**Background**
A robotics training centre runs a fleet of mobile robots for teaching and software trials, and repairs them at its own expense. It needs a four-wheel mobile robot chassis that carries sensors, arms and computers over dry workshop floors and concrete yards. It is driven from a radio handset or an on-board computer.

**Goals**
- Carry 20 kg at 2.0 m/s on the level, and climb a 1 in 12 ramp with that load.
- Turn on the spot with the full load on dry concrete (friction 0.8), for 30 s at a time.
- Pass over sills and cable covers 35 mm high between the wheels.
- Stop from a button on the chassis without relying on software.
- Radio control to 100 m in the open.
- A technician changes one drive in 30 minutes with hand tools.

**Constraints**
- At most 650 x 400 x 250 mm, aerials included, and 15 kg with its battery.
- Two people lift it by its ends with the load on. Either end takes a 300 N knock.
- The centre supplies the battery: 12.8 V, 12 Ah, 140 x 75 x 70 mm, 1.25 kg. Other packs in its store measure up to 151 x 98 x 95 mm.
- Existing payloads fix with four M3 screws on 200 x 215 mm. A scanning rangefinder has four M3 holes, in pairs 56 and 40 mm wide and 70 mm apart. A camera bracket has three M4 holes at 25 mm pitch. Payloads draw 5, 12 or 24 V.
- 300 a year. Price to the centre at most 1,400 euros without battery, with no more than 3,000 euros of dedicated tooling.
- The maker is a small sheet-metal and machine shop. Its deburring tumbler takes pieces up to 300 mm.

## Design

**What the turn on the spot asks**

I take 13.25 kg for the chassis with its battery. With 20 kg on top that is 33.25 kg, 326 N, or 82 N on each wheel. The level run is easy: rolling at 2% of the weight asks 0.12 N m of a 150 mm wheel. The 1 in 12 ramp adds 326 x 0.083 x 0.075 / 4 = 0.51 N m. The turn will size the drives.

First, how it turns. Steered wheels would not scrub, but a 150 x 50 tyre swivelling about its own centre sweeps a 158 mm circle. Two of those leave 84 mm of hull inside the 400 mm limit, and four more drives to pay for. Roller wheels move sideways, which nobody asked for, and their many small rollers would have to live with yard grit. I fix all four wheels and run the two sides at different speeds.

The price is scrub. With wheelbase and track both 300, each drive carries 0.71 of the friction force: 0.71 x 0.8 x 82 x 0.075 = 3.5 N m, or 3.6 with rolling. A 200 wheelbase would cut that by about a fifth, but the deck's ends would then overhang the axles by 51 mm, and 20 kg standing there would leave about 1.5 kg on the far pair of wheels. I keep 300.

The wheel is 150 because the motors lie on the axle line. Their cans are 37 across, so a 100 mm wheel would put their undersides at 31.5 mm, below the 35 mm sill. At 150 the belly sits at 45. Pneumatic tyres are the only springing.

**Motor, gears and heat**

A brushed 550 motor with a planetary gearbox, bought as one unit, suits the price. At 100:1 the torque is easy, but free speed drops to 160 rpm, 1.3 m/s. I take 50:1: 15,000 rpm at 12 V gives 320 rpm on 12.8 V, and the rated 270 rpm is 2.1 m/s.

The torque then has to come from current, so I want a low-resistance winding, 0.25 ohm. Its constant is (12 - 1.2 x 0.25) / 1,571 = 7.45 mN m/A. Through 50:1 at an assumed 70% efficiency, the wheel gets 0.26 N m per ampere above the 1.2 A free current. The turn needs 15 A. The controller caps each motor at 20 A, which gives 4.9 N m, 1.36 times the need.

Heat sets the duration. 15² x 0.25 = 56 W goes into a 74 g rotor of about 32 J/K, so 30 s warms it by 53 K. The controller holds the root mean square over three minutes to 6.5 A, which ends the turn after 6.5² x 180 / 15² = 34 s. The gearbox bears 3 N m for long and 9 N m for moments, but 3.6 for 30 s lies between, so its maker has to confirm it.

**A drive that comes out sideways**

If the wheel sat straight on the gearbox shaft, a loaded side slide would bend that 8 mm shaft with 82 x 39 + 65 x 75 = 8 N m, all of it through the gearbox's own bearings. The centre would pay for those gearboxes. So two 6902 bearings in a separate housing carry the wheel, 15.1 mm between centres. The outer one sees 154 N from weight and 324 N from the slide, about 480 N, against a static rating of roughly 2,200 N. The shaft slides in the hub and gives only torque, through a 2 x 2 x 16 key. At 4.9 N m the key presses the aluminium with 1,225 / (0.8 x 14) = 109 MPa.

Gearmotor, mount, housing and hub form one cartridge. It enters through a 38 mm hole in the side wall from outside, a dowel clocks it, and four M4 hold it from inside. Mount, housing, hub and spacer are 6061, turned; the housing's spigot and bearing seats come from one chucking so that they run true.

The wheel is bought whole, on a split rim closed by its own studs. Four M5 and a central M3 release it with the tyre still inflated. A 2 mm steel disc spreads the screws' clamp over the thin rim.

**A hull around two motors and a battery**

Two cartridges face each other on each axle line, their encoder plugs 12 mm apart at the middle. That sets the hull at 236 wide, with 7 mm between wall and tyre and 350 over the tyres.

A moulded hull fails on the tooling limit. A welded steel tub needs no mould, but one bent wall then scraps the whole tub. I screw it together from laser-cut, folded S235: two side panels with flanges turned inward, a belly plate and two end covers, all 2 mm, and a 1.5 mm deck. Clinch nuts in the flanges take every hull screw from outside.

The deck is thinner because its lips are only 6.5 high and are folded on a narrow die. I check it with 196 N on a line down the middle: 196 x 192 / 4 over the 94 mm³ left beside the holes is 100 MPa, against a yield of 235. The four-screw payloads bolt above the side flanges, so they hardly bend it.

The covers fit the tumbler. The 444 mm belly and 302 mm deck do not, so their edges are broken on the mill. Nor do the 442 mm side panels; how their edges are broken has still to be settled. All hull sheets are powder coated.

At each end a 10 x 1.5 steel tube on two welded posts serves as guard and handle. It stands 40 mm off the cover, so that a gloved hand closes round it; 17 mm would be tight for fingers. Lifting then bends each post's foot with 163 / 2 x 45 = 3.7 N m, so the posts are 12 thick, not 8, to spread it over more of the sheet. They stand 140 apart, because at 100 a knock of about 250 N would bend the guard's tip.

The aerials stand on the rear slope, outside the steel. Straight, they would reach 32 mm behind the rear guard and touch first in reverse. Folded up 45 degrees at the knuckle they end inside it, 247 mm high, and even upright they stay under 250.

**Battery, boards and leads**

The battery sits on foam in a strapped cradle between the axles, 101 mm wide inside. Two aluminium trays on 55 mm pillars carry the boards over the motors, 104 mm apart, so the 75 mm pack lifts straight out. At 100 mm a 98 mm pack would have 1 mm a side for straps 1.2 mm thick.

Drive current goes through a 30 A fuse and a 30 A relay to four bridges, each with a 20 A fuse. I estimate 27 A from the battery in the loaded turn, still to be measured. The stop button opens the relay's coil circuit; the relay's back contact then lays 0.39 ohm across the drive rail, and the motors brake with no program running.

No cable crosses a moving joint. Motor leads run along the left of the floor and encoder leads along the right. Each job has its own connector family; only the 12 V lamps and meter share one. Payloads on 5, 12 and 24 V each have an outlet on the power board, with a plug in it ready to be wired.

**Building and mending it**

Nuts and studs are pressed in first. The cartridges are built on the bench and screwed into the side panels, the sides go to the belly, then pillars, cradle and covers. Trays and battery go in through the top; then come the wheels, the deck and the aerials.

To change a drive: take off the deck (four screws), unplug that end's boards and lift them out on their tray (four), unplug the motor's leads, undo four mount screws and draw the cartridge out. A tray has to shift 12 mm toward the middle before it clears the cover, so the battery comes out first.

**Check against the brief**

- Size: met. 546 x 350 x 247 with aerials, within 650 x 400 x 250.
- Mass: met, about 13.5 kg of the 15 allowed, with battery, by the model's volumes. The sums take 13.25 kg, which makes the loaded robot 0.7% too light.
- Speed and ramp: met by calculation, 2.1 m/s at rated speed against 2.0, and faster on the level, which asks only 0.12 N m; the ramp asks 0.63 N m of the rated 1.09.
- Loaded turn: to be tested. With the load centred the sums give 34 s, but a load to one side asks more of that side's drives, and above 6.5 x √(180 / 30) = 15.9 A the controller cuts the turn short of 30 s. That needs a motor that bears more heat. Also, 3.6 N m is over what the gearbox bears for long. The winding's data must be confirmed on the motor bought, and the controller alone guards it from heat.
- Sills: clearance met. The belly's screw heads are at 42.8 mm, which leaves 7.8 for tyre squash, still to be measured under load. Climbing a sill with the load on is to be tested.
- Stop and radio reach: to be tested.
- Payload supplies: met for voltage; the centre must say what currents it needs. The power board has an outlet for 12 V up to 5 A, one for 24 V up to 0.5 A, and one for 5 V from a 3 A converter that also feeds the controller and the receiver.
- Drive change in 30 minutes: to be tested. The mount screws' heads sit only 3 mm outside the motor can's outline, so the key is awkward.
- Lifting: to be tested. 163 N at each end is light work for the tube, 76 MPa of its 235, but the cover sheet at the post feet, bent with 3.7 N m at each, needs a proof pull.
- 300 N knock: to be tested. With the posts 140 apart, not 100, a tip holds 250 x 70 / 50 = 350 N, and the tube between the posts sees 100 x 140 / 100 = 140 MPa, still under its yield of 235. The cover sheet behind the posts has yet to be tested for it.
- Payload patterns and the 75 mm pack: met. The deck's eleven payload holes follow the brief's spacings, and the cradle is 101 mm wide. A 98 mm pack leaves 3 mm a side between the trays, but only 1.5 in the cradle, for straps 1.2 mm thick; its fit is to be tested, and the cradle widened if it binds.
- Price and the 3,000 euros of tooling: not costed; both need quotes for 300 a year. Folded sheet, bought wheels, brushed gearmotors and no moulds serve it.

One more need is missed. Nothing holds the robot on a ramp when it is parked: two drives need spring-applied brakes, each holding over 326 x 0.083 x 0.075 / 2 = 1.0 N m at the wheel, and room for them beside the encoders has to be found.

Two points stay open. The guards do not cover the tyres' width, so a knock there reaches the side wall through a wheel: the wall has to be checked for 300 N, or the guards widened. The hull is not sealed, so it stays on dry ground; if the centre's yards get wet, it needs gaskets.

The brakes are not in the model that follows. They and the proof pull on the guards hold up its release, since people could get hurt.

design.py (build123d, millimetres) builds the pieces and their assembly, and ends with product, the parts list, where each made piece names the folder of its shop programs. Its other words: bodies: what moves as one, the first standing still; joins: how the copies of a body hold; joints: a tree, each at 0 in the pose drawn; loose: taken away before the rest moves; couples: gears, screws, belts and cables; rolls: how it runs on the floor; cables: drawn only; order: each copy with the way it comes from, and how far; show: about six seconds of the product at work; along: threaded on before the wire is fixed; carries: the load of its use; yearly: how many are made in a year; spec: the ratings, loads, sizes and flows of such a product; drives: what moves each axis; tools: tool points with their payload; unit: two parts of one bought reducer or screw. Part 1 of 2:

FILE: design.py
"""Four-wheel skid-steer robot chassis. It drives toward -x; the antennas are at the rear."""
import math

from build123d import *


# ---- Stance
wheelbase, track, tyre_d, tyre_w = 300, 300, 150, 50
axle_x, axle_z = wheelbase / 2, tyre_d / 2
valve_angles = (27, 123, 200, 310)

# ---- Hull
wall_t, skin_t, bend_r = 2, 1.5, 2  # sides, belly and covers; deck and inner sheets
belly_z, deck_z, hull_y = 45, 181, 118
top_x, nose_x, slope = 182.5, 223, 56
cover_z = deck_z - skin_t + wall_t  # the covers stand 0.5 over the deck, whose short lips need the thinner sheet
shoulder_z = cover_z - (nose_x - top_x) * math.tan(math.radians(slope))
ramp = 30  # 45 degree run-back under each nose
floor_x, chin_z = nose_x - ramp, belly_z + ramp
floor_z, chin_gap = belly_z + wall_t, 1
flange_w, relief_w, relief_depth = 22, 0.6, 5
top_corner_r, corner_r = 12, 6
edge_break = 0.3  # cut edges of belly, covers and deck are broken by about this much before the coat
flange_margins = {"floor": (8, 8), "ramp": (8, 8), "nose": (8, 8), "slope": (14, 17), "top": (12, 12)}
screw_y, deck_screw_x, strip_screw_x, slope_screw_s, nose_screw_z = 105, 140, 160, 39, 104
belly_screw_x = (55, 165)
m3_clear, m4_clear, m4_wide, m5_clear = 3.4, 4.5, 4.8, 5.5  # ISO 273; the wide holes take up coat and bends
clinch = {3: (4.2, 6.3, 1.5), 4: (5.4, 7.9, 2)}  # self-clinching nuts: shank, body, height

# ---- Deck
deck_x, seam, lip_h, lip_gap, lip_r = 151, 0.6, 6.5, 0.6, 1.5
grommet_x, grommet_d, grommet_hole = 84, 27, 24
edge_hole_x, edge_hole_y = 100, 107.5
scanner_holes = [(x, e * y) for x, y in ((-118, 28), (-48, 20)) for e in (-1, 1)]  # RPLIDAR A1 pattern
camera_holes = [(114.5, y) for y in (-25, 0, 25)]

# ---- Guards
guard_x, guard_z, guard_d, guard_wall = 268, 91, 10, 1.5  # a gloved hand closes round the tube
guard_y, guard_end, guard_sweep, guard_bend_r = 85, 37, 20, 20
post_y, post_d, post_drill, post_thread = 70, 12, 13, 10
post_reach = guard_x - nose_x
post_h = post_reach - 3.2

# ---- Panel parts: places are (down the slope, across)
sma_s, sma_y, sma_hole, sma_d, sma_pitch = 47, 78, 6.8, 6.35, 0.706  # RP-SMA, 1/4-36 thread
antenna_foot, antenna_knuckle, antenna_tip, antenna_fold = 5, 20, 115, 45  # folded up, they end inside the guard
meter_at, meter_size, meter_cut, meter_depth = (39, 0), (29, 48), (26.5, 45.5), 18
switch_at, switch_size, switch_cut, switch_depth = (46, -46), (25, 32), (22.2, 28.2), 18  # KCD4 cut-out
snap_play = 0.5
switch_tab, switch_tab_y = 8, 6
jack_at, stop_at, small_hole, jack_depth, stop_depth = (47, 54), (61, -72), 8.5, 13, 18
lamp_y, lamp_z, lamp_d, lamp_hole, lamp_depth = 79, 109, 18, 10.5, 15

# ---- Wheel drive; w is measured along the axle from the hull's middle
# Gearmotor, mount, housing and hub make one cartridge, which goes in through the side wall from outside.
gear_d, gear_l, motor_l, gear_ratio = 36, 38.5, 57, 50
motor_rpm, motor_ohms = 15000, 0.25  # a 550 can with the high-torque winding, running free at 12 V
battery_volts, bridge_amps, rail_amps = 12.8, 20, 39  # the controller caps each motor's current, and what all four take from the battery
pilot_d, pilot_h, gear_pcd = 22, 2, 28  # face of a 36 mm planetary gearbox
shaft_d, shaft_l, rotor_shaft_d = 8, 22, 3.2
key_w, key_l, key_z, key_sunk, hub_key_depth = 2, 16, 12, 1.2, 1  # DIN 6885
encoder_z, encoder_t, encoder_reach, terminal_at = -gear_l - motor_l - 2, 1.6, 17, (13, 10.5)
lead_in, wall_hole, flange_d, mount_pcd = 0.5, 38, 60, 50
boss_d, boss_l, mount_floor, mount_flange_t, register_d = wall_hole - 0.3, 7, 3, 3, 35
mount_w, mount_l = hull_y - boss_l, boss_l + mount_flange_t
housing_w = mount_w + mount_l
spigot_d, spigot_l, housing_flange_t, housing_d, housing_l = register_d - 0.04, 3, 6, 36, 19
tie_spots, tie_sink = [(e * mount_pcd / 2, 0) for e in (-1, 1)], 6.8  # two ISO 10642 M3 keep the cartridge together
dowel_d, dowel_l, dowel_spot = 3, 10, (0, mount_pcd / 2)  # ISO 2338; it clocks housing and mount on the wall
dowel_seat, dowel_slip, dowel_wall_hole = 2.98, 3.1, 3.3
# Two 6902 carry the wheel's weight, tilt and thrust; the gearbox's shaft slides in the hub and gives only torque.
bearing_d, bearing_od, bearing_b, bearing_split = 15, 28, 7, 19.2
spacer_d, spacer_bore, spacer_l, spacer_chamfer, end_float = 18, 15.1, 8.1, 0.3, 0.1
outer_bearing_w = housing_w + housing_l - bearing_b
inner_bearing_w = outer_bearing_w - spacer_l - bearing_b
groove_d, groove_w, circlip_t = 29.4, 1.3, 1.2  # DIN 472 28: one behind each outer ring
circlip_w = (inner_bearing_w + bearing_b + end_float, outer_bearing_w - circlip_t)
groove_z = (circlip_w[0] + circlip_t - groove_w - housing_w, circlip_w[1] - housing_w)
nose_groove_d, nose_groove_w, nose_clip_t = 14.3, 1.1, 1  # DIN 471 15: keeps the inner rings on the hub

# ---- Wheel: bought whole, a 6 x 2 inch tyre on a bolted split rim
rim_t, rim_lip_r, rim_depth, rim_floor_r, rim_draft, rim_radii = 1.2, 46, 19.3, 35.5, 10, (3, 4.5)
rim_mouth_r = rim_floor_r + rim_depth * math.tan(math.radians(rim_draft))
rim_bore, bolt_pcd = 20.4, 54
rim_stud_pcd, rim_stud_angle, rim_stud_l, rim_stud_head = 50, 20, 8, (6, 0.6)  # four flush M4 studs close the rim, under the disc
rim_corners = [(rim_bore / 2, 0), (rim_floor_r, 0), (rim_mouth_r, rim_depth), (rim_lip_r, rim_depth)]
valve_z, valve_hole, valve_d, valve_bend_x, valve_tip = 8.5, 10, 5.5, 20.5, (7.5, -20, 20)
valve_bend_r, cap_d, cap_l, schrader_d = 11, 9.4, 12, 7.7
disc_d, disc_t, disc_notch_r = 64, 2, 9
tread_rows, tread_depth, bead_z = 32, 2.5, 11
spew_d, bead_spews = 0.8, 8  # the mould's vent hairs end within the tyre's outline
bead_r = rim_floor_r + bead_z * math.tan(math.radians(rim_draft))

# ---- Hub; z = 0 is its wheel face
hub_face_w = track / 2 - rim_t
hub_flange_d, hub_flange_t, hub_pilot_d, hub_pilot_h = 64, 8, 20, 2 * rim_t
hub_shoulder_d, hub_journal_d, nut_pocket = 18.5, bearing_d + 0.01, 8.5  # the rim's nuts sit in the pockets and clock the wheel
hub_shoulder_z = outer_bearing_w + bearing_b - hub_face_w
nose_groove_z = inner_bearing_w - nose_groove_w - hub_face_w
hub_nose_z = nose_groove_z - 1.6
chip_room_d, chip_room_l, key_end_room = 10.4, 4.5, 0.5  # run-out of the keyway, past the key's end
hub_bore_z = mount_w + key_z + key_l / 2 + key_end_room + chip_room_l - hub_face_w
centre_core, centre_thread = 2.5, 10  # M3

# ---- Battery bay; it takes packs up to the 151 x 98 x 95 case of a 12 V 12 Ah block
battery_size, pad_t, pad_squeeze = (75, 140, 70), 8, 2.5
cradle_x, cradle_y, cradle_lip, cradle_stud = 52, 90, 18, (18, 82)
strap_y, strap_w, strap_t = 45, 20, 1.2
strap_slot, strap_slot_z = (3, strap_w + 2), floor_z + 11
cradle_z = floor_z + skin_t
battery_z = cradle_z + pad_t - pad_squeeze
battery_top = battery_z + battery_size[2]

# ---- Board trays and boards; all their screws lie free under the deck's opening
pillar_h, pillar_af, pillar_x, pillar_y = 55, 7, (62, 124), 90
tray_x, tray_y, tray_lip = (52, 160), 95.5, 8.5
tray_z = floor_z + pillar_h
standoff_h, board_t, board_r, board_margin, board_hole = 10, 1.6, 3, (6, 4), 3.2
board_z = tray_z + standoff_h
big_board, big_bay, driver_size, driver_bay = (100, 100), (104, 35), (97, 68), (104, -51)
pin_holes, fuse_peg, fuse_at = {"XT60": 4.5, "XT60F": 4.5, "XT30": 1.8, "VH2": 1.7}, 2.4, (-14, -15)  # pins of the power connectors; peg of the ATO fuse holder
receiver_size, receiver_at = (44, 26, 12), (-108, 62)
# Connector families: length, width, socket's height, height with the plug, pin pitch, body's offset from the pins
connectors = {"XT60": (15.6, 8.2, 12, 22, 7.2, 0), "XT60F": (15.6, 8.2, 14, 22, 7.2, 0), "XT30": (10.2, 5.2, 9, 17, 5, 0),
              "VH2": (7.9, 8.5, 10.9, 16.5, 3.96, -0.5), "Micro-Fit": (6.7, 5.8, 9.9, 17.6, 3, -0.4),
              "XH2": (7.4, 5.8, 7, 10, 2.5, -0.5), "XH3": (9.9, 5.8, 7, 10, 2.5, -0.5), "XH4": (12.4, 5.8, 7, 10, 2.5, -0.5),
              "PH2": (5.9, 4.5, 6, 8, 2, -0.5), "PH4": (9.9, 4.5, 6, 8, 2, -0.5), "IDC20": (33, 8.8, 9, 15, 2.54, 0),
              "XH5": (14.9, 5.8, 7, 10, 2.5, -0.5), "Micro-Fit4": (12.7, 5.8, 9.9, 17.6, 3, -0.4), "PH3": (7.9, 4.5, 6, 8, 2, -0.5)}
# Sockets on each board: family, x, y, angle. Each job has a family of its own; lamps and meter, all 12 V loads, share one.
power_sockets = {"battery": ("XT60", -38, -16, 90), "switch": ("VH2", 10, -7, 90), "driver": ("XT60F", -8, -40, 0),
                 "stop": ("PH2", 44, -8, 90), "meter": ("XH2", 44, 4, 90), "charge": ("Micro-Fit", 44, 16, 90),
                 "controller": ("XH3", -44, 4, 90), "left lamp": ("XH2", -44, 15, 90), "right lamp": ("XH2", -44, 26, 90),
                 "5 V outlet": ("XH5", -24, 40, 0), "12 V outlet": ("Micro-Fit4", 0, 40, 0), "24 V outlet": ("PH3", 22, 40, 0)}
driver_sockets = {"feed": ("XT60F", 5, 28, 0), "signals": ("IDC20", -21, 28, 0),
                  "front right": ("XT30", -31.5, -28, 0), "rear right": ("XT30", -10.5, -28, 0),
                  "rear left": ("XT30", 10.5, -28, 0), "front left": ("XT30", 31.5, -28, 0)}
controller_sockets = {"supply": ("XH3", -43, -34, 90), "signals": ("IDC20", -42, -8, 90), "receiver": ("PH4", 30, -44, 0),
                      "rear right": ("XH4", -32, -44, 0), "rear left": ("XH4", -17, -44, 0),
                      "front left": ("XH4", -2, -44, 0), "front right": ("XH4", 13, -44, 0)}

# ---- Wire saddles on the bottom flanges and high on the right wall
saddle_size, saddle_base, saddle_window = (5, 16, 17), 2, (13, 12)
floor_saddle_x, floor_saddle_y, wall_saddle_x, wall_saddle_z = 22, 105.5, (-130, -20, 40, 140), 160

# ---- Places. On the hull's skin z points outward; the +x end is given, the other is a half turn of it.
half_turn, flip = Rot(0, 0, 180), Rot(180, 0, 0)
ends = (Location(), half_turn)
both = (-1, 1)
up = (Align.CENTER, Align.CENTER, Align.MIN)
down = (Align.CENTER, Align.CENTER, Align.MAX)


def on_top(x, y, z=deck_z):
    return Pos(x, y, z)


def on_slope(s, y):
    return Pos(top_x, 0, cover_z) * Rot(0, slope, 0) * Pos(s, y, 0)


def on_nose(z, y):
    return Pos(nose_x, y, z) * Rot(0, 90, 0)


def on_ramp(y):
    return Pos(floor_x + ramp / 2, y, belly_z + ramp / 2) * Rot(0, 135, 0)


def on_belly(x, y):
    return Pos(x, y, belly_z) * Rot(0, 180, 0)


def circle_of(pcd, start):
    return [(pcd / 2 * math.cos(math.radians(start + 90 * k)), pcd / 2 * math.sin(math.radians(start + 90 * k))) for k in range(4)]


def corner_holes(size):
    return [(a * (size[0] / 2 - board_margin[0]), b * (size[1] / 2 - board_margin[1])) for a in both for b in both]


def bay_holes(bay, size):
    return [(bay[0] + x, bay[1] + y) for x, y in corner_holes(size)]


cover_seats = [seat for e in both for seat in (on_top(strip_screw_x, e * screw_y, cover_z), on_slope(slope_screw_s, e * screw_y), on_nose(nose_screw_z, e * screw_y))]
deck_seats = [on_top(a * deck_screw_x, b * screw_y) for a in both for b in both]
edge_seats = [on_top(a * edge_hole_x, b * edge_hole_y) for a in both for b in both]
belly_seats = [end * seat for end in ends for e in both for seat in (*(on_belly(x, e * screw_y) for x in belly_screw_x), on_ramp(e * screw_y))]
post_seats = [on_nose(guard_z, e * post_y) for e in both]
lamp_seats = [on_nose(lamp_z, e * lamp_y) for e in both]
sma_seats = [on_slope(sma_s, e * sma_y) for e in both]
pillar_spots = [(x, e * pillar_y) for x in pillar_x for e in both]
cradle_spots = [(a * cradle_stud[0], b * cradle_stud[1]) for a in both for b in both]
rim_stud_spots = circle_of(rim_stud_pcd, rim_stud_angle)
stud_seats = [end * Pos(x, y, belly_z) for end in ends for x, y in pillar_spots] + [Pos(x, y, belly_z) for x, y in cradle_spots]
# Clinch nuts inside the flanges of the +y side panel, pointing inward
under_deck, under_wall = (Pos(0, 0, -t - wall_t) * Rot(180, 0, 0) for t in (skin_t, wall_t))
flange_nuts = [seat * under_deck for seat in deck_seats if seat.position.Y > 0]
flange_nuts += [seat * under_wall for seat in [end * s for end in ends for s in cover_seats] + belly_seats if seat.position.Y > 0]
payload_nuts = [seat * under_deck for seat in edge_seats if seat.position.Y > 0]

# Round holes (place, diameter) and windows (place, size) of the folded pieces
cover_holes = [(seat, m4_wide) for seat in cover_seats + post_seats]
front_holes = cover_holes + [(seat, lamp_hole) for seat in lamp_seats]
rear_holes = cover_holes + [(seat, sma_hole) for seat in sma_seats] + [(on_slope(*at), small_hole) for at in (jack_at, stop_at)]
rear_windows = [(on_slope(*meter_at), meter_cut), (on_slope(*switch_at), switch_cut)]
deck_holes = [(seat, m4_wide) for seat in deck_seats] + [(on_top(*at), m4_clear) for at in camera_holes]
deck_holes += [(seat, m3_clear) for seat in edge_seats + [on_top(*at) for at in scanner_holes]]
deck_holes += [(on_top(e * grommet_x, 0), grommet_hole) for e in both]
belly_holes = [(seat, m4_wide) for seat in belly_seats] + [(seat, 4) for seat in stud_seats]
side_holes = [(seat, clinch[4][0]) for seat in flange_nuts] + [(seat, clinch[3][0]) for seat in payload_nuts]
wall_holes = [((e * axle_x, axle_z), wall_hole) for e in both]
wall_holes += [((e * axle_x + x, axle_z + z), m4_clear) for e in both for x, z in circle_of(mount_pcd, 45)]
wall_holes += [((e * axle_x, axle_z + dowel_spot[1]), dowel_wall_hole) for e in both]
tray_holes = [(Pos(x, y, tray_z), m4_clear) for x, y in pillar_spots]
tray_holes += [(Pos(x, y, tray_z), clinch[3][0]) for x, y in bay_holes(big_bay, big_board) + bay_holes(driver_bay, driver_size)]
cradle_holes = [(Pos(x, y, floor_z), m4_clear) for x, y in cradle_spots]
cradle_windows = [(Pos(a * cradle_x, b * strap_y, strap_slot_z) * Rot(0, 90, 0), strap_slot) for a in both for b in both]

# Folded sections (x, z): corners along one face, the metal to their left
cover_corners = [(nose_x, chin_z + chin_gap), (nose_x, shoulder_z), (top_x, cover_z), (deck_x + seam, cover_z)]
belly_corners = [(-nose_x, chin_z), (-floor_x, belly_z), (floor_x, belly_z), (nose_x, chin_z)]
belly_corners[0], belly_corners[-1] = [(e * (nose_x - chin_gap), chin_z - chin_gap) for e in both]
lip_y = hull_y + lip_gap + skin_t
deck_corners = [(lip_y, deck_z - lip_h), (lip_y, deck_z), (-lip_y, deck_z), (-lip_y, deck_z - lip_h)]  # (y, z)
tray_corners = [(tray_x[1], tray_z + skin_t - tray_lip), (tray_x[1], tray_z + skin_t), (tray_x[0], tray_z + skin_t), (tray_x[0], tray_z + skin_t - tray_lip)]
cradle_corners = [(-cradle_x, floor_z + cradle_lip), (-cradle_x, floor_z), (cradle_x, floor_z), (cradle_x, floor_z + cradle_lip)]


def meet(line_a, line_b):
    """Where two lines (point, direction) cross."""
    (p, a), (q, b) = line_a, line_b
    return p + a * ((q - p).cross(b).Z / a.cross(b).Z)


def left_of(way):
    return Vector(-way.Y, way.X)


def shifted(corners, by):
    """The lines through neighbouring corners, each moved to its left."""
    points = [Vector(c) for c in corners]
    ways = [(b - a).normalized() for a, b in zip(points, points[1:])]
    return [(p + left_of(way) * by, way) for p, way in zip(points, ways)]


# The side panel's edge follows the inside of belly, covers and deck, anticlockwise from the floor.
skin_half = [(floor_x, belly_z), (nose_x, chin_z), (nose_x, shoulder_z), (top_x, cover_z)]
skin_line = [(-floor_x, belly_z), *skin_half, *((-x, z) for x, z in reversed(skin_half))]
side_lines = shifted(skin_line, wall_t)
side_corners = [meet(side_lines[k - 1], side_lines[k]) for k in range(8)]
side_radii = [top_corner_r if c.Y > shoulder_z + 10 else corner_r for c in side_corners]
side_margins = [flange_margins[n] for n in ("floor", "ramp", "nose", "slope", "top")] + [flange_margins[n][::-1] for n in ("slope", "nose", "ramp")]
side_flanges = [(side_corners[k] + way * a, way, (side_corners[(k + 1) % 8] - side_corners[k]).length - a - b)
                for k, ((_, way), (a, b)) in enumerate(zip(side_lines, side_margins))]  # start, direction, length
side_plane = Plane(origin=(0, hull_y, 0), x_dir=(1, 0, 0), z_dir=(0, -1, 0))


# ---- Sketches
def rounded(points, radii, plane=Plane.XZ):
    """A polygon with a radius (or 0) at each corner."""
    with BuildSketch() as shape:
        with BuildLine():
            Polyline(*points, close=True)
        make_face()
        for point, r in zip(points, radii):
            if r:
                fillet(shape.vertices().sort_by_distance(Vector(point))[0], r)
    return plane * shape.sketch


def profile(*points):
    """A half section (r, z) with straight sides."""
    return rounded(points, [0] * len(points))


def folded(corners, t, inner_radii, plane=Plane.XZ):
    """The section of a sheet folded at the corners."""
    lines = shifted(corners, t)
    other = [lines[0][0], *(meet(a, b) for a, b in zip(lines, lines[1:])), Vector(corners[-1]) + left_of(lines[-1][1]) * t]
    lefts = [a[1].cross(b[1]).Z > 0 for a, b in zip(lines, lines[1:])]
    near = [0, *(r + t * left for r, left in zip(inner_radii, lefts)), 0]
    far = [0, *(r + t * (not left) for r, left in zip(inner_radii, lefts)), 0]
    return rounded([Vector(c) for c in corners] + other[::-1], near + far[::-1], plane)


def hexagon(across_flats, z=0):
    with BuildSketch(Plane.XY.offset(z)) as shape:
        RegularPolygon(across_flats / 2, 6, major_radius=False)
    return shape.sketch


def cutouts(holes, windows=()):
    """The outlines of holes and windows, each on its own face of a folded piece."""
    return [seat * Face(Wire.make_circle(d / 2)) for seat, d in holes] + [seat * Face.make_rect(*size) for seat, size in windows]


# ---- Hull
def side_wall():
    """The flat of the side wall, cut back and relieved for each flange's bend."""
    with BuildSketch() as wall:
        add(rounded(side_corners, side_radii, Plane.XY))
        for start, way, length in side_flanges:
            with Locations(Plane(origin=start, x_dir=way, z_dir=(0, 0, 1))):
                Rectangle(length, bend_r + wall_t, align=Align.MIN, mode=Mode.SUBTRACT)
                with Locations((-relief_w / 2, 0), (length + relief_w / 2, 0)):
                    SlotCenterToCenter(2 * relief_depth, relief_w, rotation=90, mode=Mode.SUBTRACT)
        for at, d in wall_holes:
            with Locations(at):
                Circle(d / 2, mode=Mode.SUBTRACT)
    return wall.sketch


def make_side_panel():
    with BuildPart() as part:
        extrude(side_plane * side_wall(), amount=wall_t, dir=side_plane.z_dir)
        for start, way, length in side_flanges:
            across = Plane(origin=(start.X, hull_y, start.Y), x_dir=(-way.Y, 0, way.X), z_dir=(way.X, 0, way.Y))
            section = folded([(0, flange_w), (0, 0), (relief_depth, 0)], wall_t, [bend_r], across)
            extrude(section, amount=length, dir=across.z_dir)
        extrude(cutouts(side_holes), amount=wall_t + 1, both=True, mode=Mode.SUBTRACT)
    return part.part


def make_belly_plate():
    with BuildPart() as part:
        extrude(folded(belly_corners, wall_t, [bend_r] * 2), amount=hull_y, both=True)
        extrude(cutouts(belly_holes), amount=wall_t + 1, both=True, mode=Mode.SUBTRACT)
    return part.part


def make_front_cover():
    with BuildPart() as part:
        extrude(folded(cover_corners, wall_t, [bend_r] * 2), amount=hull_y, both=True)
        extrude(cutouts(front_holes), amount=wall_t + 1, both=True, mode=Mode.SUBTRACT)
    return part.part


def make_rear_cover():
    with BuildPart() as part:
        extrude(folded(cover_corners, wall_t, [bend_r] * 2), amount=hull_y, both=True)
        extrude(cutouts(rear_holes, rear_windows), amount=wall_t + 1, both=True, mode=Mode.SUBTRACT)
    return part.part


def make_deck():
    with BuildPart() as part:
        extrude(folded(deck_corners, skin_t, [lip_r] * 2, Plane.YZ), amount=deck_x, both=True)
        extrude(cutouts(deck_holes), amount=skin_t + 1, both=True, mode=Mode.SUBTRACT)
    return part.part


def guard_path():
    """Corners of the guard's centre line; its straight part lies on y."""
    back, out = guard_end * math.sin(math.radians(guard_sweep)), guard_y + guard_end * math.cos(math.radians(guard_sweep))
    return [(-back, -out, 0), (0, -guard_y, 0), (0, guard_y, 0), (-back, out, 0)]


def make_guard_tube():
    with BuildPart() as part:
        with BuildLine() as path:
            FilletPolyline(*guard_path(), radius=guard_bend_r)
        start, first = (Vector(p) for p in guard_path()[:2])
        with BuildSketch(Plane(origin=start, z_dir=first - start)):
            Circle(guard_d / 2)
            Circle(guard_d / 2 - guard_wall, mode=Mode.SUBTRACT)
        sweep(path=path.wire())
    return part.part


def make_guard_post():
    with BuildPart() as part:
        Cylinder(post_d / 2, post_h, align=up)
        chamfer(part.edges().sort_by(Axis.Z)[0], 0.3)
        with Locations((0, 0, post_reach)):  # coped to the tube
            Cylinder(guard_d / 2, 2 * post_d, rotation=(90, 0, 0), mode=Mode.SUBTRACT)
        tap_r = 3.3 / 2  # M4 blind hole
        revolve(profile((0, 0), (2, 0), (2, post_thread), (tap_r, post_thread), (tap_r, post_drill), (0, post_drill + 1)), Axis.Z, mode=Mode.SUBTRACT)
    return part.part


# ---- Wheel drive
def make_motor_mount():
    c = lead_in
    pilot, boss, flange, register = pilot_d / 2, boss_d / 2, flange_d / 2, register_d / 2
    with BuildPart() as part:
        revolve(profile((pilot + c, 0), (boss - c, 0), (boss, c), (boss, boss_l), (flange - c, boss_l), (flange, boss_l + c), (flange, mount_l - c),
                        (flange - c, mount_l), (register + c, mount_l), (register, mount_l - c), (register, mount_floor), (pilot, mount_floor), (pilot, c)), Axis.Z)
        with Locations(*circle_of(gear_pcd, 0)):
            Hole(m3_clear / 2)
        with Locations(*circle_of(mount_pcd, 45)):
            Hole(m4_clear / 2)
        with Locations(dowel_spot):
            Hole(dowel_slip / 2)
        with Locations(*(Pos(x, y, boss_l) * flip for x, y in tie_spots)):
            CounterSinkHole(m3_clear / 2, tie_sink / 2, mount_flange_t + 1, 90)
    return part.part


def make_bearing_housing():
    c = lead_in
    spigot, flange, body, seat = spigot_d / 2, flange_d / 2, housing_d / 2, bearing_od / 2
    with BuildPart() as part:
        revolve(profile((seat + c, -spigot_l), (spigot - c, -spigot_l), (spigot, c - spigot_l), (spigot, 0), (flange - c, 0), (flange, c),
                        (flange, housing_flange_t - c), (flange - c, housing_flange_t), (body, housing_flange_t), (body, housing_l - c),
                        (body - c, housing_l), (seat + c, housing_l), (seat, housing_l - c), (seat, c - spigot_l)), Axis.Z)
        with Locations(*((0, 0, z) for z in groove_z)):
            Cylinder(groove_d / 2, groove_w, align=up, mode=Mode.SUBTRACT)
        with Locations(*circle_of(mount_pcd, 45)):
            Hole(4 / 2)  # M4
        with Locations(*tie_spots):
            Hole(3 / 2)  # M3
        with Locations(dowel_spot):
            Hole(dowel_seat / 2)
    return part.part


def make_hub():
    c, thread_z = lead_in, hub_pilot_h - centre_thread
    flange, pilot, shoulder, journal, bore, core = (d / 2 for d in (hub_flange_d, hub_pilot_d, hub_shoulder_d, hub_journal_d, shaft_d, centre_core))
    drilled = bore - 0.1
    with BuildPart() as part:
        revolve(profile((bore + c, hub_nose_z), (journal - c, hub_nose_z), (journal, hub_nose_z + c), (journal, hub_shoulder_z), (shoulder, hub_shoulder_z),
                        (shoulder, -hub_flange_t), (flange - c, -hub_flange_t), (flange, c - hub_flange_t), (flange, -c), (flange - c, 0), (pilot, 0),
                        (pilot, hub_pilot_h - c), (pilot - c, hub_pilot_h), (3 / 2, hub_pilot_h), (3 / 2, thread_z), (core, thread_z),
                        (core, hub_bore_z + 0.6 * (drilled - core)), (drilled, hub_bore_z), (bore, hub_bore_z), (bore, hub_nose_z + c)), Axis.Z)
        with BuildSketch(Plane.XY.offset(nose_groove_z)):
            Circle(journal + 1)
            Circle(nose_groove_d / 2, mode=Mode.SUBTRACT)
        extrude(amount=nose_groove_w, mode=Mode.SUBTRACT)
        with Locations((0, 0, hub_bore_z)):
            Cylinder(chip_room_d / 2, chip_room_l, align=down, mode=Mode.SUBTRACT)
        with Locations((0, 0, hub_nose_z)):
            Box(bore + hub_key_depth, key_w, hub_bore_z - chip_room_l - hub_nose_z, align=(Align.MIN, Align.CENTER, Align.MIN), mode=Mode.SUBTRACT)
        with Locations(*circle_of(bolt_pcd, 45)):
            Hole(5 / 2)  # M5
        with Locations(*rim_stud_spots):
            Hole(nut_pocket / 2)
    return part.part


def make_hub_spacer():
    """It stands between the inner rings, so that no press force crosses the balls."""
    with BuildPart() as part:
        Cylinder(spacer_d / 2, spacer_l, align=up)
        Hole(spacer_bore / 2)
        chamfer(part.edges().filter_by(GeomType.CIRCLE).sort_by(SortBy.RADIUS)[:2], spacer_chamfer)
    return part.part


def make_gearbox():
    r, bore = gear_d / 2, shaft_d / 2 + 0.03
    with BuildPart() as part:
        revolve(profile((bore, pilot_h), (pilot_d / 2 - 0.3, pilot_h), (pilot_d / 2 - 0.02, pilot_h - 0.3), (pilot_d / 2 - 0.02, 0), (r - 0.5, 0), (r, -0.5),
                        (r, -gear_l), (rotor_shaft_d / 2 + 0.03, -gear_l), (rotor_shaft_d / 2 + 0.03, 5 - gear_l), (r - 3, 5 - gear_l), (r - 3, -12), (bore, -12)), Axis.Z)
        for z in (-12, 5 - gear_l):  # seams of the ring gear
            revolve(profile((r - 0.4, z), (r + 0.1, z - 0.5), (r + 0.1, z + 0.5)), Axis.Z, mode=Mode.SUBTRACT)
        with Locations(*circle_of(gear_pcd, 0)):
            Cylinder(3 / 2, 6, align=down, mode=Mode.SUBTRACT)
    return part.part


def make_output_shaft():
    r = shaft_d / 2 - 0.01
    with BuildPart() as part:
        revolve(profile((0, -22), (14, -22), (14, -12.1), (r, -12.1), (r, shaft_l - 0.4), (r - 0.4, shaft_l), (1.5, shaft_l), (1.5, shaft_l - 8), (0, shaft_l - 8)), Axis.Z)
        with BuildSketch(Plane.YZ.offset(shaft_d / 2 - key_sunk)):
            with Locations((0, key_z)):
                SlotOverall(key_l, key_w, rotation=90)
        extrude(amount=key_w, mode=Mode.SUBTRACT)
    return part.part


def make_shaft_key():
    with BuildPart() as part:
        with BuildSketch(Plane.YZ):
            SlotOverall(key_l, key_w - 0.02, rotation=90)
        extrude(amount=key_w)
    return part.part


def make_motor():
    r, bore, front, back = gear_d / 2, rotor_shaft_d / 2 + 0.03, -gear_l, -gear_l - motor_l
    with BuildPart() as part:
        revolve(profile((bore, front), (r - 1, front), (r, front - 1), (r, front - 10), (r + 0.5, front - 10), (r + 0.5, front - 40), (r, front - 40),
                        (r, back + 1), (r - 1, back), (6, back), (6, encoder_z), (bore, encoder_z), (bore, back + 6), (12, back + 6), (12, front - 4), (bore, front - 4)), Axis.Z)
        with Locations((0, 0, back + 11)):  # cooling slots over the brushes
            with PolarLocations(r - 3, 2, 90):
                Box(8, 9, 3.5, mode=Mode.SUBTRACT)
    return part.part


def make_motor_rotor():
    r, front, back, magnet = rotor_shaft_d / 2, -gear_l, -gear_l - motor_l, encoder_z - encoder_t - 1
    with BuildPart() as part:
        revolve(profile((0, -22.5), (3, -22.5), (3, 5.1 - gear_l), (r, 5.1 - gear_l), (r, front - 8), (11.5, front - 8), (11.5, front - 40), (4, front - 40),
                        (4, back + 6.1), (r, back + 6.1), (r, magnet), (8, magnet), (8, magnet - 3), (r, magnet - 3), (r, magnet - 4), (0, magnet - 4)), Axis.Z)
    return part.part


def make_encoder_board():
    under = encoder_z - encoder_t
    with BuildPart() as part:
        with BuildSketch(Plane.XY.offset(under)):
            Circle(gear_d / 2 - 0.5)
            Circle(3, mode=Mode.SUBTRACT)
        extrude(amount=encoder_t)
        with Locations((0, 0, under)):
            with PolarLocations(10.5, 2, 135, 180):  # Hall sensors
                Box(1.6, 4, 4, align=down)
            with Locations((encoder_reach - 4, 0)):  # four-way socket with its plug
                Box(8, 12.4, 5.8, align=down)
            with Locations(*((terminal_at[0] - 3, e * terminal_at[1]) for e in both)):  # motor terminals
                Box(6, 2.8, 4.5, align=down)
    return part.part


def make_bearing_outer_ring():
    with BuildPart() as part:
        Cylinder(bearing_od / 2, bearing_b, align=up)
        chamfer(part.edges().filter_by(GeomType.CIRCLE), 0.3)
        Hole(bearing_split / 2 + 0.05)
    return part.part


def make_bearing_inner_ring():
    with BuildPart() as part:
        Cylinder(bearing_split / 2, bearing_b, align=up)
        Hole(bearing_d / 2)
    return part.part


def make_circlip():
    with BuildPart() as part:
        with BuildSketch():
            Circle(groove_d / 2)
            Circle(12, mode=Mode.SUBTRACT)
            with Locations((11.7, 3.8), (11.7, -3.8)):
                Circle(2)
                Circle(0.8, mode=Mode.SUBTRACT)
            Rectangle(groove_d, 3.4, align=(Align.MIN, Align.CENTER), mode=Mode.SUBTRACT)
        extrude(amount=circlip_t)
    return part.part


def make_hub_circlip():
    with BuildPart() as part:
        with BuildSketch():
            Circle(nose_groove_d / 2 + 2)
            with Locations((8.7, 2.8), (8.7, -2.8)):
                Circle(1.8)
                Circle(0.85, mode=Mode.SUBTRACT)
            Circle(nose_groove_d / 2, mode=Mode.SUBTRACT)
            Rectangle(nose_groove_d, 2.2, align=(Align.MIN, Align.CENTER), mode=Mode.SUBTRACT)
        extrude(amount=nose_clip_t)
    return part.part


def make_dowel():
    with BuildPart() as part:
        Cylinder(dowel_d / 2, dowel_l, align=up)
        chamfer(part.edges().filter_by(GeomType.CIRCLE), 0.3)
    return part.part


# ---- Wheel; z = 0 is the tyre's middle and the valve lies toward +x
def rim_half():
    with BuildPart() as part:
        revolve(folded(rim_corners, rim_t, rim_radii), Axis.Z)
        with Locations(*circle_of(bolt_pcd, 45)):
            Cylinder(m5_clear / 2, 3 * rim_t, mode=Mode.SUBTRACT)
    return part.part


def make_inner_rim():
    with BuildPart() as part:
        add(rim_half())
        with Locations(*circle_of(rim_stud_pcd, -rim_stud_angle)):
            Cylinder(m4_clear / 2, 3 * rim_t, mode=Mode.SUBTRACT)
    return part.part


def make_outer_rim():
    with BuildPart() as part:
        add(rim_half())
        with Locations((rim_floor_r, 0, valve_z)):
            Cylinder(valve_hole / 2, valve_hole, rotation=(0, 90, 0), mode=Mode.SUBTRACT)
        with Locations(*((x, y, rim_t) for x, y in rim_stud_spots)):
            CounterBoreHole(4 / 2, rim_stud_head[0] / 2, rim_stud_head[1], 2 * rim_t)
    return part.part


def make_rim_stud():
    head, high = rim_stud_head
    with BuildPart() as part:
        revolve(profile((0, -rim_stud_l), (1.55, -rim_stud_l), (4 / 2, 0.45 - rim_stud_l), (4 / 2, -high), (head / 2, -high), (head / 2, 0), (0, 0)), Axis.Z)
    return part.part


def make_centre_disc():
    with BuildPart() as part:
        with BuildSketch():
            Circle(disc_d / 2)
            with Locations((disc_d / 2, 0)):
                Circle(disc_notch_r, mode=Mode.SUBTRACT)
            with Locations(*circle_of(bolt_pcd, 45)):
                Circle(m5_clear / 2, mode=Mode.SUBTRACT)
            Circle(m3_clear / 2, mode=Mode.SUBTRACT)
        extrude(amount=disc_t)
    return part.part


def air_room(inset=0.0):
    """The section of the room inside the tyre."""
    with BuildSketch(Plane.XZ) as room:
        with BuildLine():
            Polyline((bead_r + inset, 0), (bead_r + inset, bead_z - inset), (47, 16 - inset))
            ThreePointArc((47, 16 - inset), (57, 21 - inset), (66.5 - inset, 15))
            ThreePointArc((66.5 - inset, 15), (68 - inset, 7.5), (68.5 - inset, 0))
            mirror(about=Plane.XZ)
        make_face()
    return room.sketch


def tread_row():
    """One row of blocks at +y: a Z in the middle, and a grooved block on each shoulder."""
    crown, z_block = tyre_d / 2, [(8.5, -9), (-2.5, -9), (-2.5, -4), (-5, 3.5), (-8.5, 4.5)]
    with BuildPart() as row:
        with BuildSketch(Plane(origin=(0, 64, 0), x_dir=(-1, 0, 0), z_dir=(0, 1, 0))):
            Polygon(*(z_block + [(-t, -z) for t, z in z_block])[::-1], align=None)
            for e in both:
                with Locations((e * 3.5, -e * 19)):
                    Rectangle(10.5, 13)
                with Locations((e * 3.5, -e * 16.5)):
                    Rectangle(5.5, 8, mode=Mode.SUBTRACT)
                with Locations((e * 3.5, -e * 16)):
                    Rectangle(3, 7)
        extrude(amount=12)
        with BuildSketch(Plane.XZ):
            with BuildLine():
                Polyline((72.8, 23), (67, 24.6), (62, 22), (62, -22), (67, -24.6), (72.8, -23))
                ThreePointArc((72.8, -23), (crown, 0), (72.8, 23))
            make_face()
        revolve(axis=Axis.Z, mode=Mode.INTERSECT)
    return row.part


def spew(root, tip):
    """A vent hair from root to tip, each (x, r, z) at +y."""
    root, tip = Vector(root), Vector(tip)
    return Solid.make_cylinder(spew_d / 2, (tip - root).length, Plane(origin=root, z_dir=tip - root))


def make_tyre():
    crown, wall, ledge = tyre_d / 2 - tread_depth, tyre_w / 2, (rim_lip_r + 0.3, rim_depth)
    with BuildPart() as part:
        with BuildSketch(Plane.XZ):
            with BuildLine():
                Line((bead_r, 0), (bead_r, bead_z))
                FilletPolyline((bead_r, bead_z), (rim_mouth_r, rim_depth), ledge, radius=rim_radii[1])
                Line(ledge, (47, 21.5))
                ThreePointArc((47, 21.5), (59.5, wall), (70.8, 22.2))
                ThreePointArc((70.8, 22.2), (72.1, 11), (crown, 0))
                mirror(about=Plane.XZ)
            make_face()
        revolve(axis=Axis.Z)
        row = tread_row()
        with PolarLocations(0, tread_rows):
            add(row)
            add([spew((-e * 3.5, 71, -e * 22.2), (-e * 3.5, 74.6, -e * 24.6)) for e in both])
        with PolarLocations(0, bead_spews):
            add([spew((0, 48.5, e * 21.5), (0, 44.5, e * 24.6)) for e in both])
        revolve(air_room(), Axis.Z, mode=Mode.SUBTRACT)
    return part.part


def make_inner_tube():
    with BuildPart() as part:
        revolve(air_room(0.02), Axis.Z)
        with BuildSketch(Plane.YZ.offset(30)):  # the valve's rubber foot
            with Locations((0, valve_z)):
                Circle(valve_hole / 2 - 0.5)
        extrude(amount=bead_r - 30 + 0.5)
        revolve(air_room(1), Axis.Z, mode=Mode.SUBTRACT)
        with Locations((30, 0, valve_z)):
            Cylinder(valve_d / 2, 12, rotation=(0, 90, 0), align=down, mode=Mode.SUBTRACT)
            Cylinder(valve_d / 2, 12, rotation=(0, 90, 0), mode=Mode.SUBTRACT)
            Cylinder(1.5, 20, rotation=(0, 90, 0), mode=Mode.SUBTRACT)
    return part.part


valve_way = (Vector(valve_tip) - Vector(valve_bend_x, 0, valve_z)).normalized()
cap_seat = Plane(origin=Vector(valve_tip) - valve_way * cap_l, z_dir=valve_way)


def make_valve_stem():
    foot = (36, 0, valve_z)
    with BuildPart() as part:
        with BuildLine() as path:
            FilletPolyline(foot, (valve_bend_x, 0, valve_z), cap_seat.origin + valve_way * (cap_l - 3), radius=valve_bend_r)
        with BuildSketch(Plane(origin=foot, z_dir=(-1, 0, 0))):
            Circle(valve_d / 2)
            Circle(1.5, mode=Mode.SUBTRACT)
        sweep(path=path.wire())
        with BuildSketch(cap_seat):  # Schrader 8V1 thread
            Circle(schrader_d / 2)
            Circle(2, mode=Mode.SUBTRACT)
        extrude(amount=cap_l - 2)
    return part.part


def make_valve_cap():
    with BuildPart() as part:
        Cylinder(cap_d / 2, cap_l, align=up)
        fillet(part.edges().sort_by(Axis.Z)[-1], 2)
        with PolarLocations(cap_d / 2 + 0.2, 12):
            Cylinder(0.55, cap_l - 3, align=up, mode=Mode.SUBTRACT)
        Cylinder(schrader_d / 2, cap_l - 2, align=up, mode=Mode.SUBTRACT)
    return part.part


# ---- Battery bay and boards
def make_battery_cradle():
    with BuildPart() as part:
        extrude(folded(cradle_corners, skin_t, [bend_r] * 2), amount=cradle_y, both=True)
        extrude(cutouts(cradle_holes, cradle_windows), amount=skin_t + 1, both=True, mode=Mode.SUBTRACT)
    return part.part


def make_battery_strap():
    """Webbing over the pack; each end goes through a slot of the cradle and is turned back on itself."""
    t, pack, lip_in, lip_top = strap_t, battery_size[0] / 2, cradle_x - skin_t, floor_z + cradle_lip
    bar = strap_slot_z + strap_slot[0] / 2
    with BuildPart() as part:
        with BuildSketch(Plane.XZ):
            add(rounded([(0, battery_top), (pack, battery_top), (lip_in - t, lip_top), (lip_in - t, bar - t), (cradle_x + t, bar - t),
                         (cradle_x + t, lip_top), (pack + t, battery_top + t), (0, battery_top + t)], [0, 4, 0, t, t, 0, 4 + t, 0], Plane.XY))
            Polygon((lip_in, bar), (cradle_x, bar), (cradle_x, lip_top), (lip_in - 4, lip_top + 22), (lip_in, lip_top), align=None, mode=Mode.SUBTRACT)
            mirror(about=Plane.YZ)
        extrude(amount=strap_w / 2, both=True)
    return part.part


pad_size, pad_r = (90, 146), 5


def make_battery_pad():
    with BuildPart() as part:
        with BuildSketch():
            RectangleRounded(*pad_size, pad_r)
        extrude(amount=pad_t)
    return part.part


battery_lead_y = big_bay[1] + power_sockets["battery"][2]


def make_battery():
    with BuildPart() as part:
        Box(*battery_size, align=up)
        fillet(part.edges(), 4)
        with Locations(*((0, battery_lead_y + e * connectors["XT60"][4] / 2, battery_size[2]) for e in both)):
            Cylinder(2.8, 5, align=up)
    return part.part


def make_board_tray():
    with BuildPart() as part:
        extrude(folded(tray_corners, skin_t, [bend_r] * 2), amount=tray_y, both=True)
        extrude(cutouts(tray_holes), amount=skin_t + 1, both=True, mode=Mode.SUBTRACT)
    return part.part


def make_pillar():
    with BuildPart() as part:
        extrude(hexagon(pillar_af), amount=pillar_h)
        with Locations((0, 0, 0), (0, 0, pillar_h)):
            Cylinder(4 / 2, 24, mode=Mode.SUBTRACT)
    return part.part


def bare_board(size, table, pegs=()):
    with BuildPart() as part:
        with BuildSketch():
            RectangleRounded(*size, board_r)
            with Locations(*corner_holes(size)):
                Circle(board_hole / 2, mode=Mode.SUBTRACT)
            for family, x, y, angle in table.values():
                if family in pin_holes:
                    with Locations(Pos(x, y) * Rot(0, 0, angle)), GridLocations(connectors[family][4], 0, 2, 1):
                        Circle(pin_holes[family] / 2, mode=Mode.SUBTRACT)
            for at in pegs:
                with Locations(at):
                    Circle(fuse_peg / 2, mode=Mode.SUBTRACT)
        extrude(amount=board_t)
    return part.part


def make_power_board():
    return bare_board(big_board, power_sockets, [fuse_at])


def make_driver_board():
    return bare_board(driver_size, driver_sockets)


def make_controller_board():
    return bare_board(big_board, controller_sockets)


def keyed(family, inset):
    """A connector's outline; two cut corners key it."""
    length, width, _, _, _, offset = connectors[family]
    with BuildSketch() as shape:
        with Locations((0, offset)):
            Rectangle(length - 2 * inset, width - 2 * inset)
        chamfer(shape.vertices().group_by(Axis.X)[0], (width - 2 * inset) / (4 if family.startswith("XT") else 8))
    return shape.sketch


def make_socket(family):
    high = connectors[family][2]
    with BuildPart() as part:
        if family == "XT60F":  # the female half is the inner one
            extrude(keyed(family, 0), amount=high / 2)
            extrude(keyed(family, 0.78), amount=high)
        else:
            extrude(keyed(family, 0), amount=high)
            extrude(Pos(0, 0, 2) * keyed(family, 0.8), amount=high, mode=Mode.SUBTRACT)
    return part.part


def make_plug(family):
    _, _, socket_h, height, _, _ = connectors[family]
    with BuildPart() as part:
        if family == "XT60F":
            extrude(Pos(0, 0, socket_h / 2) * keyed(family, 0), amount=height - socket_h / 2)
            extrude(keyed(family, 0.8), amount=socket_h, mode=Mode.SUBTRACT)
        else:
            extrude(Pos(0, 0, 2) * keyed(family, 0.78), amount=socket_h - 2)
            extrude(Pos(0, 0, socket_h) * keyed(family, 0), amount=height - socket_h)
    return part.part


def make_receiver():
    with BuildPart() as part:
        Box(*receiver_size, align=up)
        fillet(part.edges().filter_by(Axis.Z), 2)
        with Locations(*((receiver_size[0] / 2, e * 3, receiver_size[2] / 2) for e in both)):  # aerial sockets
            Cylinder(2, 6, rotation=(0, 90, 0))
        with Locations((-receiver_size[0] / 2, 0, receiver_size[2] / 2)):  # data plug
            Box(6, 12.4, 5.8)
    return part.part


def make_wire_saddle():
    with BuildPart() as part:
        Box(saddle_size[1], saddle_size[1], saddle_base, align=up)
        Box(*saddle_size, align=up)
        with BuildSketch(Plane.YZ):
            with Locations((0, (saddle_size[2] + 1) / 2)):
                RectangleRounded(*saddle_window, 1.5)
            with Locations((0, saddle_size[2])):  # slit through which the leads are pushed
                Rectangle(0.6, 6)
        extrude(amount=saddle_size[0], both=True, mode=Mode.SUBTRACT)
    return part.part


# ---- Panel parts; z = 0 is the cover's outer face
def make_grommet():
    with BuildPart() as part:
        hole = grommet_hole / 2
        revolve(rounded([(0, 0.8), (grommet_d / 2, 0.8), (grommet_d / 2, 0), (hole, 0), (hole, -skin_t), (hole + 0.7, -skin_t), (hole - 0.5, -4),
                         (hole - 2, -4), (hole - 2, -0.4), (0, -0.4)], [0, 0.6] + [0] * 8), Axis.Z)
    return part.part


def make_antenna():
    r, foot, knuckle, whip_l = sma_d / 2, antenna_foot, antenna_knuckle, antenna_tip - antenna_knuckle
    with BuildPart() as whip:
        revolve(rounded([(0, 0), (4.3, 0), (3.6, whip_l), (0, whip_l)], [0, 0, 3.2, 0]), Axis.Z)
    with BuildPart() as part:
        revolve(rounded([(r, foot), (4.6, foot), (4.6, 13), (3.9, 13), (3.9, 13.8), (4.4, 13.8), (4.4, knuckle), (0, knuckle), (0, 10), (r, 10)],
                        [0, 0.6] + [0] * 8), Axis.Z)
        with Locations((0, 0, foot + 1.5)):  # grip on the coupling nut
            with PolarLocations(4.7, 16):
                Cylinder(0.45, 5, align=up, mode=Mode.SUBTRACT)
        with Locations((0, 0, knuckle)):  # the knuckle and its rivet
            Sphere(4.8)
            Cylinder(1.3, 10, rotation=(90, 0, 0))
        with Locations(Pos(0, 0, knuckle) * Rot(0, -antenna_fold, 0)):
            add(whip.part)
    return part.part


def make_sma_bulkhead():
    with BuildPart() as part:
        revolve(profile((0, -12), (1.8, -12), (1.8, -wall_t - 2), (sma_d / 2, -wall_t - 2), (sma_d / 2, 10), (0, 10)), Axis.Z)
        extrude(hexagon(8, -wall_t - 2), amount=2)
    return part.part


def snap_barbs(cut):
    """Sections (y, z) of the two catches that spring out behind the cover."""
    return [rounded([(e * (cut[1] / 2 - 0.5), -wall_t), (e * (cut[1] / 2 + 0.5), -wall_t), (e * (cut[1] / 2 - 0.5), -wall_t - 5)][::e], [0] * 3, Plane.YZ).face() for e in both]


def make_switch_body():
    with BuildPart() as part:
        Box(*switch_size, 5, align=up)
        fillet(part.edges().filter_by(Axis.Z), 2)
        Box(switch_cut[0] - snap_play, switch_cut[1] - snap_play, switch_depth, align=down)
        extrude(snap_barbs(switch_cut), amount=4, both=True)
        for e in both:
            with Locations((0, e * (switch_cut[1] / 2 - 1.7), 0)):  # slit that lets the catch give
                Box(switch_cut[0], 1.2, 10, align=down, mode=Mode.SUBTRACT)
            with Locations((0, e * switch_tab_y, -switch_depth)):  # 6.3 tab with its receptacle
                Box(7.5, 3.5, switch_tab, align=down)
    return part.part


def make_switch_rocker():
    with BuildPart() as part:
        extrude(rounded([(-11, 5), (11, 5), (11, 6.5), (0, 7.5), (-11, 10.5)], [0, 0, 0.8, 10, 0.8], Plane.YZ), amount=8, both=True)
    return part.part


def make_switch_boot():
    with BuildPart() as part:
        with Locations((0, 0, 5)):
            Box(switch_size[0] - 3, switch_size[1] - 3, 7, align=up)
        fillet(part.edges().group_by(Axis.Z)[-1] + part.edges().filter_by(Axis.Z), 1.5)
        with Locations((0, 0, 5)):
            Box(switch_size[0] - 5, switch_size[1] - 5, 6, align=up, mode=Mode.SUBTRACT)
    return part.part


def make_voltmeter():
    with BuildPart() as part:
        Box(*meter_size, 1.6, align=up)
        chamfer(part.edges().group_by(Axis.Z)[-1], 0.6)
        Box(meter_cut[0] - snap_play, meter_cut[1] - snap_play, meter_depth, align=down)
        extrude(snap_barbs(meter_cut), amount=4, both=True)
        with Locations(*((0, e * (meter_cut[1] / 2 - 1.7), 0) for e in both)):
            Box(meter_cut[0], 1.2, 10, align=down, mode=Mode.SUBTRACT)
        with Locations((0, 0, 0.4)):
            Box(meter_size[0] - 9, meter_size[1] - 9, 2, align=up, mode=Mode.SUBTRACT)
    return part.part


def make_meter_window():
    with BuildPart() as part:
        with Locations((0, 0, 0.4)):
            Box(meter_size[0] - 9, meter_size[1] - 9, 1, align=up)
    return part.part


def make_charge_socket():
    with BuildPart() as part:
        revolve(profile((0, -jack_depth), (3.25, -jack_depth), (3.25, -8), (4, -8), (4, 0), (5, 0), (5, 2), (2.8, 2), (2.8, -7), (1, -7), (1, 0), (0, 0)), Axis.Z)
    return part.part

def make_dust_cap():
    with BuildPart() as part:
        revolve(rounded([(4.8, 0), (6.2, 0), (6.2, 5), (0, 5), (0, -5), (2.95, -5), (2.95, 2), (4.8, 2)], [0, 0, 1.2, 0, 0, 0.6, 0, 0]), Axis.Z)
        Cylinder(1, 5, align=down, mode=Mode.SUBTRACT)
        with Locations(Rot(0, 0, -40) * Pos(9, 0, 6) * Rot(90, 0, 0)):  # tether loop
            Torus(5, 0.7)
    return part.part


def make_stop_switch():
    with BuildPart() as part:
        revolve(profile((0, 4 - stop_depth), (3.4, 4 - stop_depth), (3.4, -9), (4, -9), (4, 0), (5.5, 0), (5.5, 1.5), (2, 1.5), (2, -4), (0, -4)), Axis.Z)
        with Locations(*((e * 1.5, 0, 4 - stop_depth) for e in both)):
            Box(0.6, 2, 4, align=down)
    return part.part


def make_stop_button():
    with BuildPart() as part:
        revolve(rounded([(0, -3), (2, -3), (2, 2.5), (5, 2.5), (5, 6.5), (0, 6.5)], [0, 0, 0, 0, 1.2, 0]), Axis.Z)
    return part.part


def make_lamp():
    with BuildPart() as part:
        revolve(profile((0, -lamp_depth), (4, -lamp_depth), (4, 3 - lamp_depth), (5, 3 - lamp_depth), (5, 0), (lamp_d / 2, 0), (lamp_d / 2, 4.5), (lamp_d / 2 - 1, 5.5), (6.5, 5.5), (6.5, 2), (0, 2)), Axis.Z)
    return part.part


def make_lamp_lens():
    with BuildPart() as part:
        revolve(rounded([(0, 2), (6.5, 2), (6.5, 7), (0, 7)], [0, 0, 2.5, 0]), Axis.Z)
    return part.part


# ---- Fasteners
def make_cap_screw(d, length):
    head, key = {3: (5.5, 2.5), 4: (7, 3), 5: (8.5, 4)}[d]  # ISO 4762
    with BuildPart() as part:
        revolve(profile((0, -length), (0.38 * d, -length), (d / 2, 0.12 * d - length), (d / 2, 0), (head / 2, 0), (head / 2, 0.9 * d), (head / 2 - 0.08 * d, d), (0, d)), Axis.Z)
        extrude(hexagon(key, 0.45 * d), amount=d, mode=Mode.SUBTRACT)
    return part.part


def make_button_screw(d, length):
    head, high, key = {3: (5.7, 1.65, 2), 4: (7.6, 2.2, 2.5)}[d]  # ISO 7380
    with BuildPart() as part:
        with BuildSketch(Plane.XZ):
            with BuildLine():
                Polyline((0.2 * head, high), (0, high), (0, -length), (0.38 * d, -length), (d / 2, 0.12 * d - length), (d / 2, 0), (head / 2, 0), (head / 2, 0.15 * high))
                RadiusArc((head / 2, 0.15 * high), (0.2 * head, high), -0.6 * head)
            make_face()
        revolve(axis=Axis.Z)
        extrude(hexagon(key, 0.4 * high), amount=high, mode=Mode.SUBTRACT)
    return part.part


def make_countersunk_screw(d, length):
    head, key = {3: (6.72, 2)}[d]  # ISO 10642
    with BuildPart() as part:
        revolve(profile((0, -length), (0.4 * d, -length), (d / 2, 0.1 * d - length), (d / 2, (d - head) / 2), (head / 2, 0), (0, 0)), Axis.Z)
        extrude(hexagon(key, -0.4 * d), amount=d, mode=Mode.SUBTRACT)
    return part.part


def make_nut(d, across_flats, high, collar=0.0):
    r, c = across_flats / 2, 0.1 * d
    with BuildPart() as part:
        extrude(hexagon(across_flats), amount=high)
        revolve(profile((0, 0), (r, 0), (1.16 * r, c), (1.16 * r, high - c), (r, high), (0, high)), Axis.Z, mode=Mode.INTERSECT)
        if collar:
            with Locations((0, 0, high)):
                Cone(r - 0.2, r - 0.7, collar, align=up)
        Hole(d / 2)
    return part.part


def make_clinch_nut(d):
    shank, body, high = clinch[d]
    with BuildPart() as part:
        Cylinder(body / 2, high, align=up)
        Cylinder(shank / 2, 0.9, align=down)
        Hole(d / 2)
    return part.part


def make_stud():
    with BuildPart() as part:
        Cylinder(4 / 2, 12, align=up)
        chamfer(part.edges().sort_by(Axis.Z)[-1], 0.45)
    return part.part


def make_standoff():
    with BuildPart() as part:
        Cylinder(clinch[3][0] / 2, standoff_h, align=up)
        Hole(3 / 2)
    return part.part


# ---- Where the copies stand
corners = ("front left", "rear left", "rear right", "front right")
stations = [(-1, -1), (1, -1), (1, 1), (-1, 1)]
axles = [Plane(origin=(a * axle_x, 0, axle_z), x_dir=(-b, 0, 0), z_dir=(0, b, 0)).location for a, b in stations]  # y upward
spins = [Plane(origin=(a * axle_x, 0, axle_z), x_dir=(1, 0, 0), z_dir=(0, b, 0)).location * Rot(0, 0, angle) for (a, b), angle in zip(stations, valve_angles)]
mounts = [axle * Pos(0, 0, mount_w) for axle in axles]
motors = [mount * Rot(0, 0, 0 if a == b else 180) for mount, (a, b) in zip(mounts, stations)]  # x toward the battery
bearings = [axle * Pos(0, 0, w) for axle in axles for w in (inner_bearing_w, outer_bearing_w)]
wheels = [spin * Pos(0, 0, track / 2) for spin in spins]
inside = Pos(0, 0, -wall_t) * flip
saddles = [Pos(a * floor_saddle_x, b * floor_saddle_y, floor_z + wall_t) for b in both for a in both]
saddles += [Pos(x, hull_y - wall_t, wall_saddle_z) * Rot(90, 0, 0) for x in wall_saddle_x]
power_place, driver_place = Pos(*big_bay, board_z), Pos(*driver_bay, board_z)
controller_place = half_turn * power_place
boards = {"Power board-1": (power_place, big_board, power_sockets), "Driver board-1": (driver_place, driver_size, driver_sockets),
          "Controller board-1": (controller_place, big_board, controller_sockets)}
sockets = [(board, family, place * Pos(x, y, board_t) * Rot(0, 0, angle)) for board, (place, _, table) in boards.items() for family, x, y, angle in table.values()]
board_spots = [place * Pos(x, y) for place, size, _ in boards.values() for x, y in corner_holes(size)]


def placed(piece, places):
    return [place * piece for place in places]


def sockets_of(family):
    return [place for _, kind, place in sockets if kind == family]


if __name__ == "__main__":
    hull_screw, lock_nut = make_button_screw(4, 8), make_nut(4, 7, 3.2, 1.8)
    assembly = Compound(children=[
        Location() * make_belly_plate(),  # Belly plate-1
        *placed(make_side_panel(), ends[::-1]),  # Side panel
        half_turn * make_front_cover(),  # Front cover-1
        Location() * make_rear_cover(),  # Rear cover-1
        Location() * make_deck(),  # Deck-1
        *placed(make_clinch_nut(4), [side * seat for side in ends[::-1] for seat in flange_nuts]),  # Clinch nut
        *placed(make_clinch_nut(3), [side * seat for side in ends[::-1] for seat in payload_nuts]),  # Payload nut
        *placed(make_stud(), stud_seats),  # Stud
        *placed(hull_screw, belly_seats),  # Belly screw
        *placed(hull_screw, [end * seat for end in ends for seat in cover_seats]),  # Cover screw
        *placed(make_cap_screw(4, 8), deck_seats),  # Deck screw
        *placed(make_grommet(), [on_top(e * grommet_x, 0) for e in both]),  # Grommet
        *placed(make_guard_tube(), [end * Pos(guard_x, 0, guard_z) for end in ends]),  # Guard tube
        *placed(make_guard_post(), [end * seat for end in ends for seat in post_seats]),  # Guard post
        *placed(make_cap_screw(4, 10), [end * seat * inside for end in ends for seat in post_seats]),  # Guard screw
        *placed(make_gearbox(), motors),  # Gearbox
        *placed(make_motor(), motors),  # Motor
        *placed(make_motor_rotor(), motors),  # Motor rotor
        *placed(make_encoder_board(), motors),  # Encoder board
        *placed(make_output_shaft(), [spin * Pos(0, 0, mount_w) for spin in spins]),  # Output shaft
        *placed(make_shaft_key(), [spin * Pos(shaft_d / 2 - key_sunk, 0, mount_w + key_z) for spin in spins]),  # Shaft key
        *placed(make_motor_mount(), mounts),  # Motor mount
        *placed(make_button_screw(3, 8), [mount * Pos(x, y, mount_floor) for mount in mounts for x, y in circle_of(gear_pcd, 0)]),  # Gearbox screw
        *placed(make_countersunk_screw(3, 8), [mount * Pos(x, y, boss_l) * flip for mount in mounts for x, y in tie_spots]),  # Housing screw
        *placed(make_cap_screw(4, 12), [axle * Pos(x, y, hull_y) * inside for axle in axles for x, y in circle_of(mount_pcd, 45)]),  # Mount screw
        *placed(make_bearing_housing(), [axle * Pos(0, 0, housing_w) for axle in axles]),  # Bearing housing
        *placed(make_dowel(), [axle * Pos(*dowel_spot, hull_y - wall_t) for axle in axles]),  # Dowel
        *placed(make_bearing_outer_ring(), bearings),  # Bearing outer ring
        *placed(make_bearing_inner_ring(), bearings),  # Bearing inner ring
        *placed(make_circlip(), [axle * Pos(0, 0, w) for axle in axles for w in circlip_w]),  # Circlip
        *placed(make_hub(), [spin * Pos(0, 0, hub_face_w) for spin in spins]),  # Hub
        *placed(make_hub_spacer(), [spin * Pos(0, 0, inner_bearing_w + bearing_b) for spin in spins]),  # Hub spacer
        *placed(make_hub_circlip(), [spin * Pos(0, 0, inner_bearing_w - nose_clip_t) for spin in spins]),  # Hub circlip
        *placed(make_outer_rim(), wheels),  # Outer rim
        *placed(make_inner_rim(), [wheel * flip for wheel in wheels]),  # Inner rim
        *placed(make_rim_stud(), [wheel * Pos(x, y, rim_t) for wheel in wheels for x, y in rim_stud_spots]),  # Rim stud
        *placed(lock_nut, [wheel * Pos(x, y, -rim_t) * flip for wheel in wheels for x, y in rim_stud_spots]),  # Rim nut
        *placed(make_centre_disc(), [wheel * Pos(0, 0, rim_t) for wheel in wheels]),  # Centre disc
        *placed(make_tyre(), wheels),  # Tyre
        *placed(make_inner_tube(), wheels),  # Inner tube
        *placed(make_valve_stem(), wheels),  # Valve stem
        *placed(make_valve_cap(), [wheel * cap_seat.location for wheel in wheels]),  # Valve cap
        *placed(make_cap_screw(5, 12), [wheel * Pos(x, y, rim_t + disc_t) for wheel in wheels for x, y in circle_of(bolt_pcd, 45)]),  # Wheel screw
        *placed(make_cap_screw(3, 10), [wheel * Pos(0, 0, rim_t + disc_t) for wheel in wheels]),  # Shaft screw
        Location() * make_battery_cradle(),  # Battery cradle-1
        Pos(0, 0, cradle_z) * make_battery_pad(),  # Battery pad-1
        Pos(0, 0, battery_z) * make_battery(),  # Battery-1
        *placed(make_battery_strap(), [Pos(0, e * strap_y) for e in both]),  # Battery strap
        *placed(lock_nut, [Pos(x, y, cradle_z) for x, y in cradle_spots]),  # Cradle nut
        *placed(make_pillar(), [end * Pos(x, y, floor_z) for end in ends for x, y in pillar_spots]),  # Pillar
        *placed(make_board_tray(), ends),  # Board tray
        *placed(hull_screw, [end * Pos(x, y, tray_z + skin_t) for end in ends for x, y in pillar_spots]),  # Tray screw
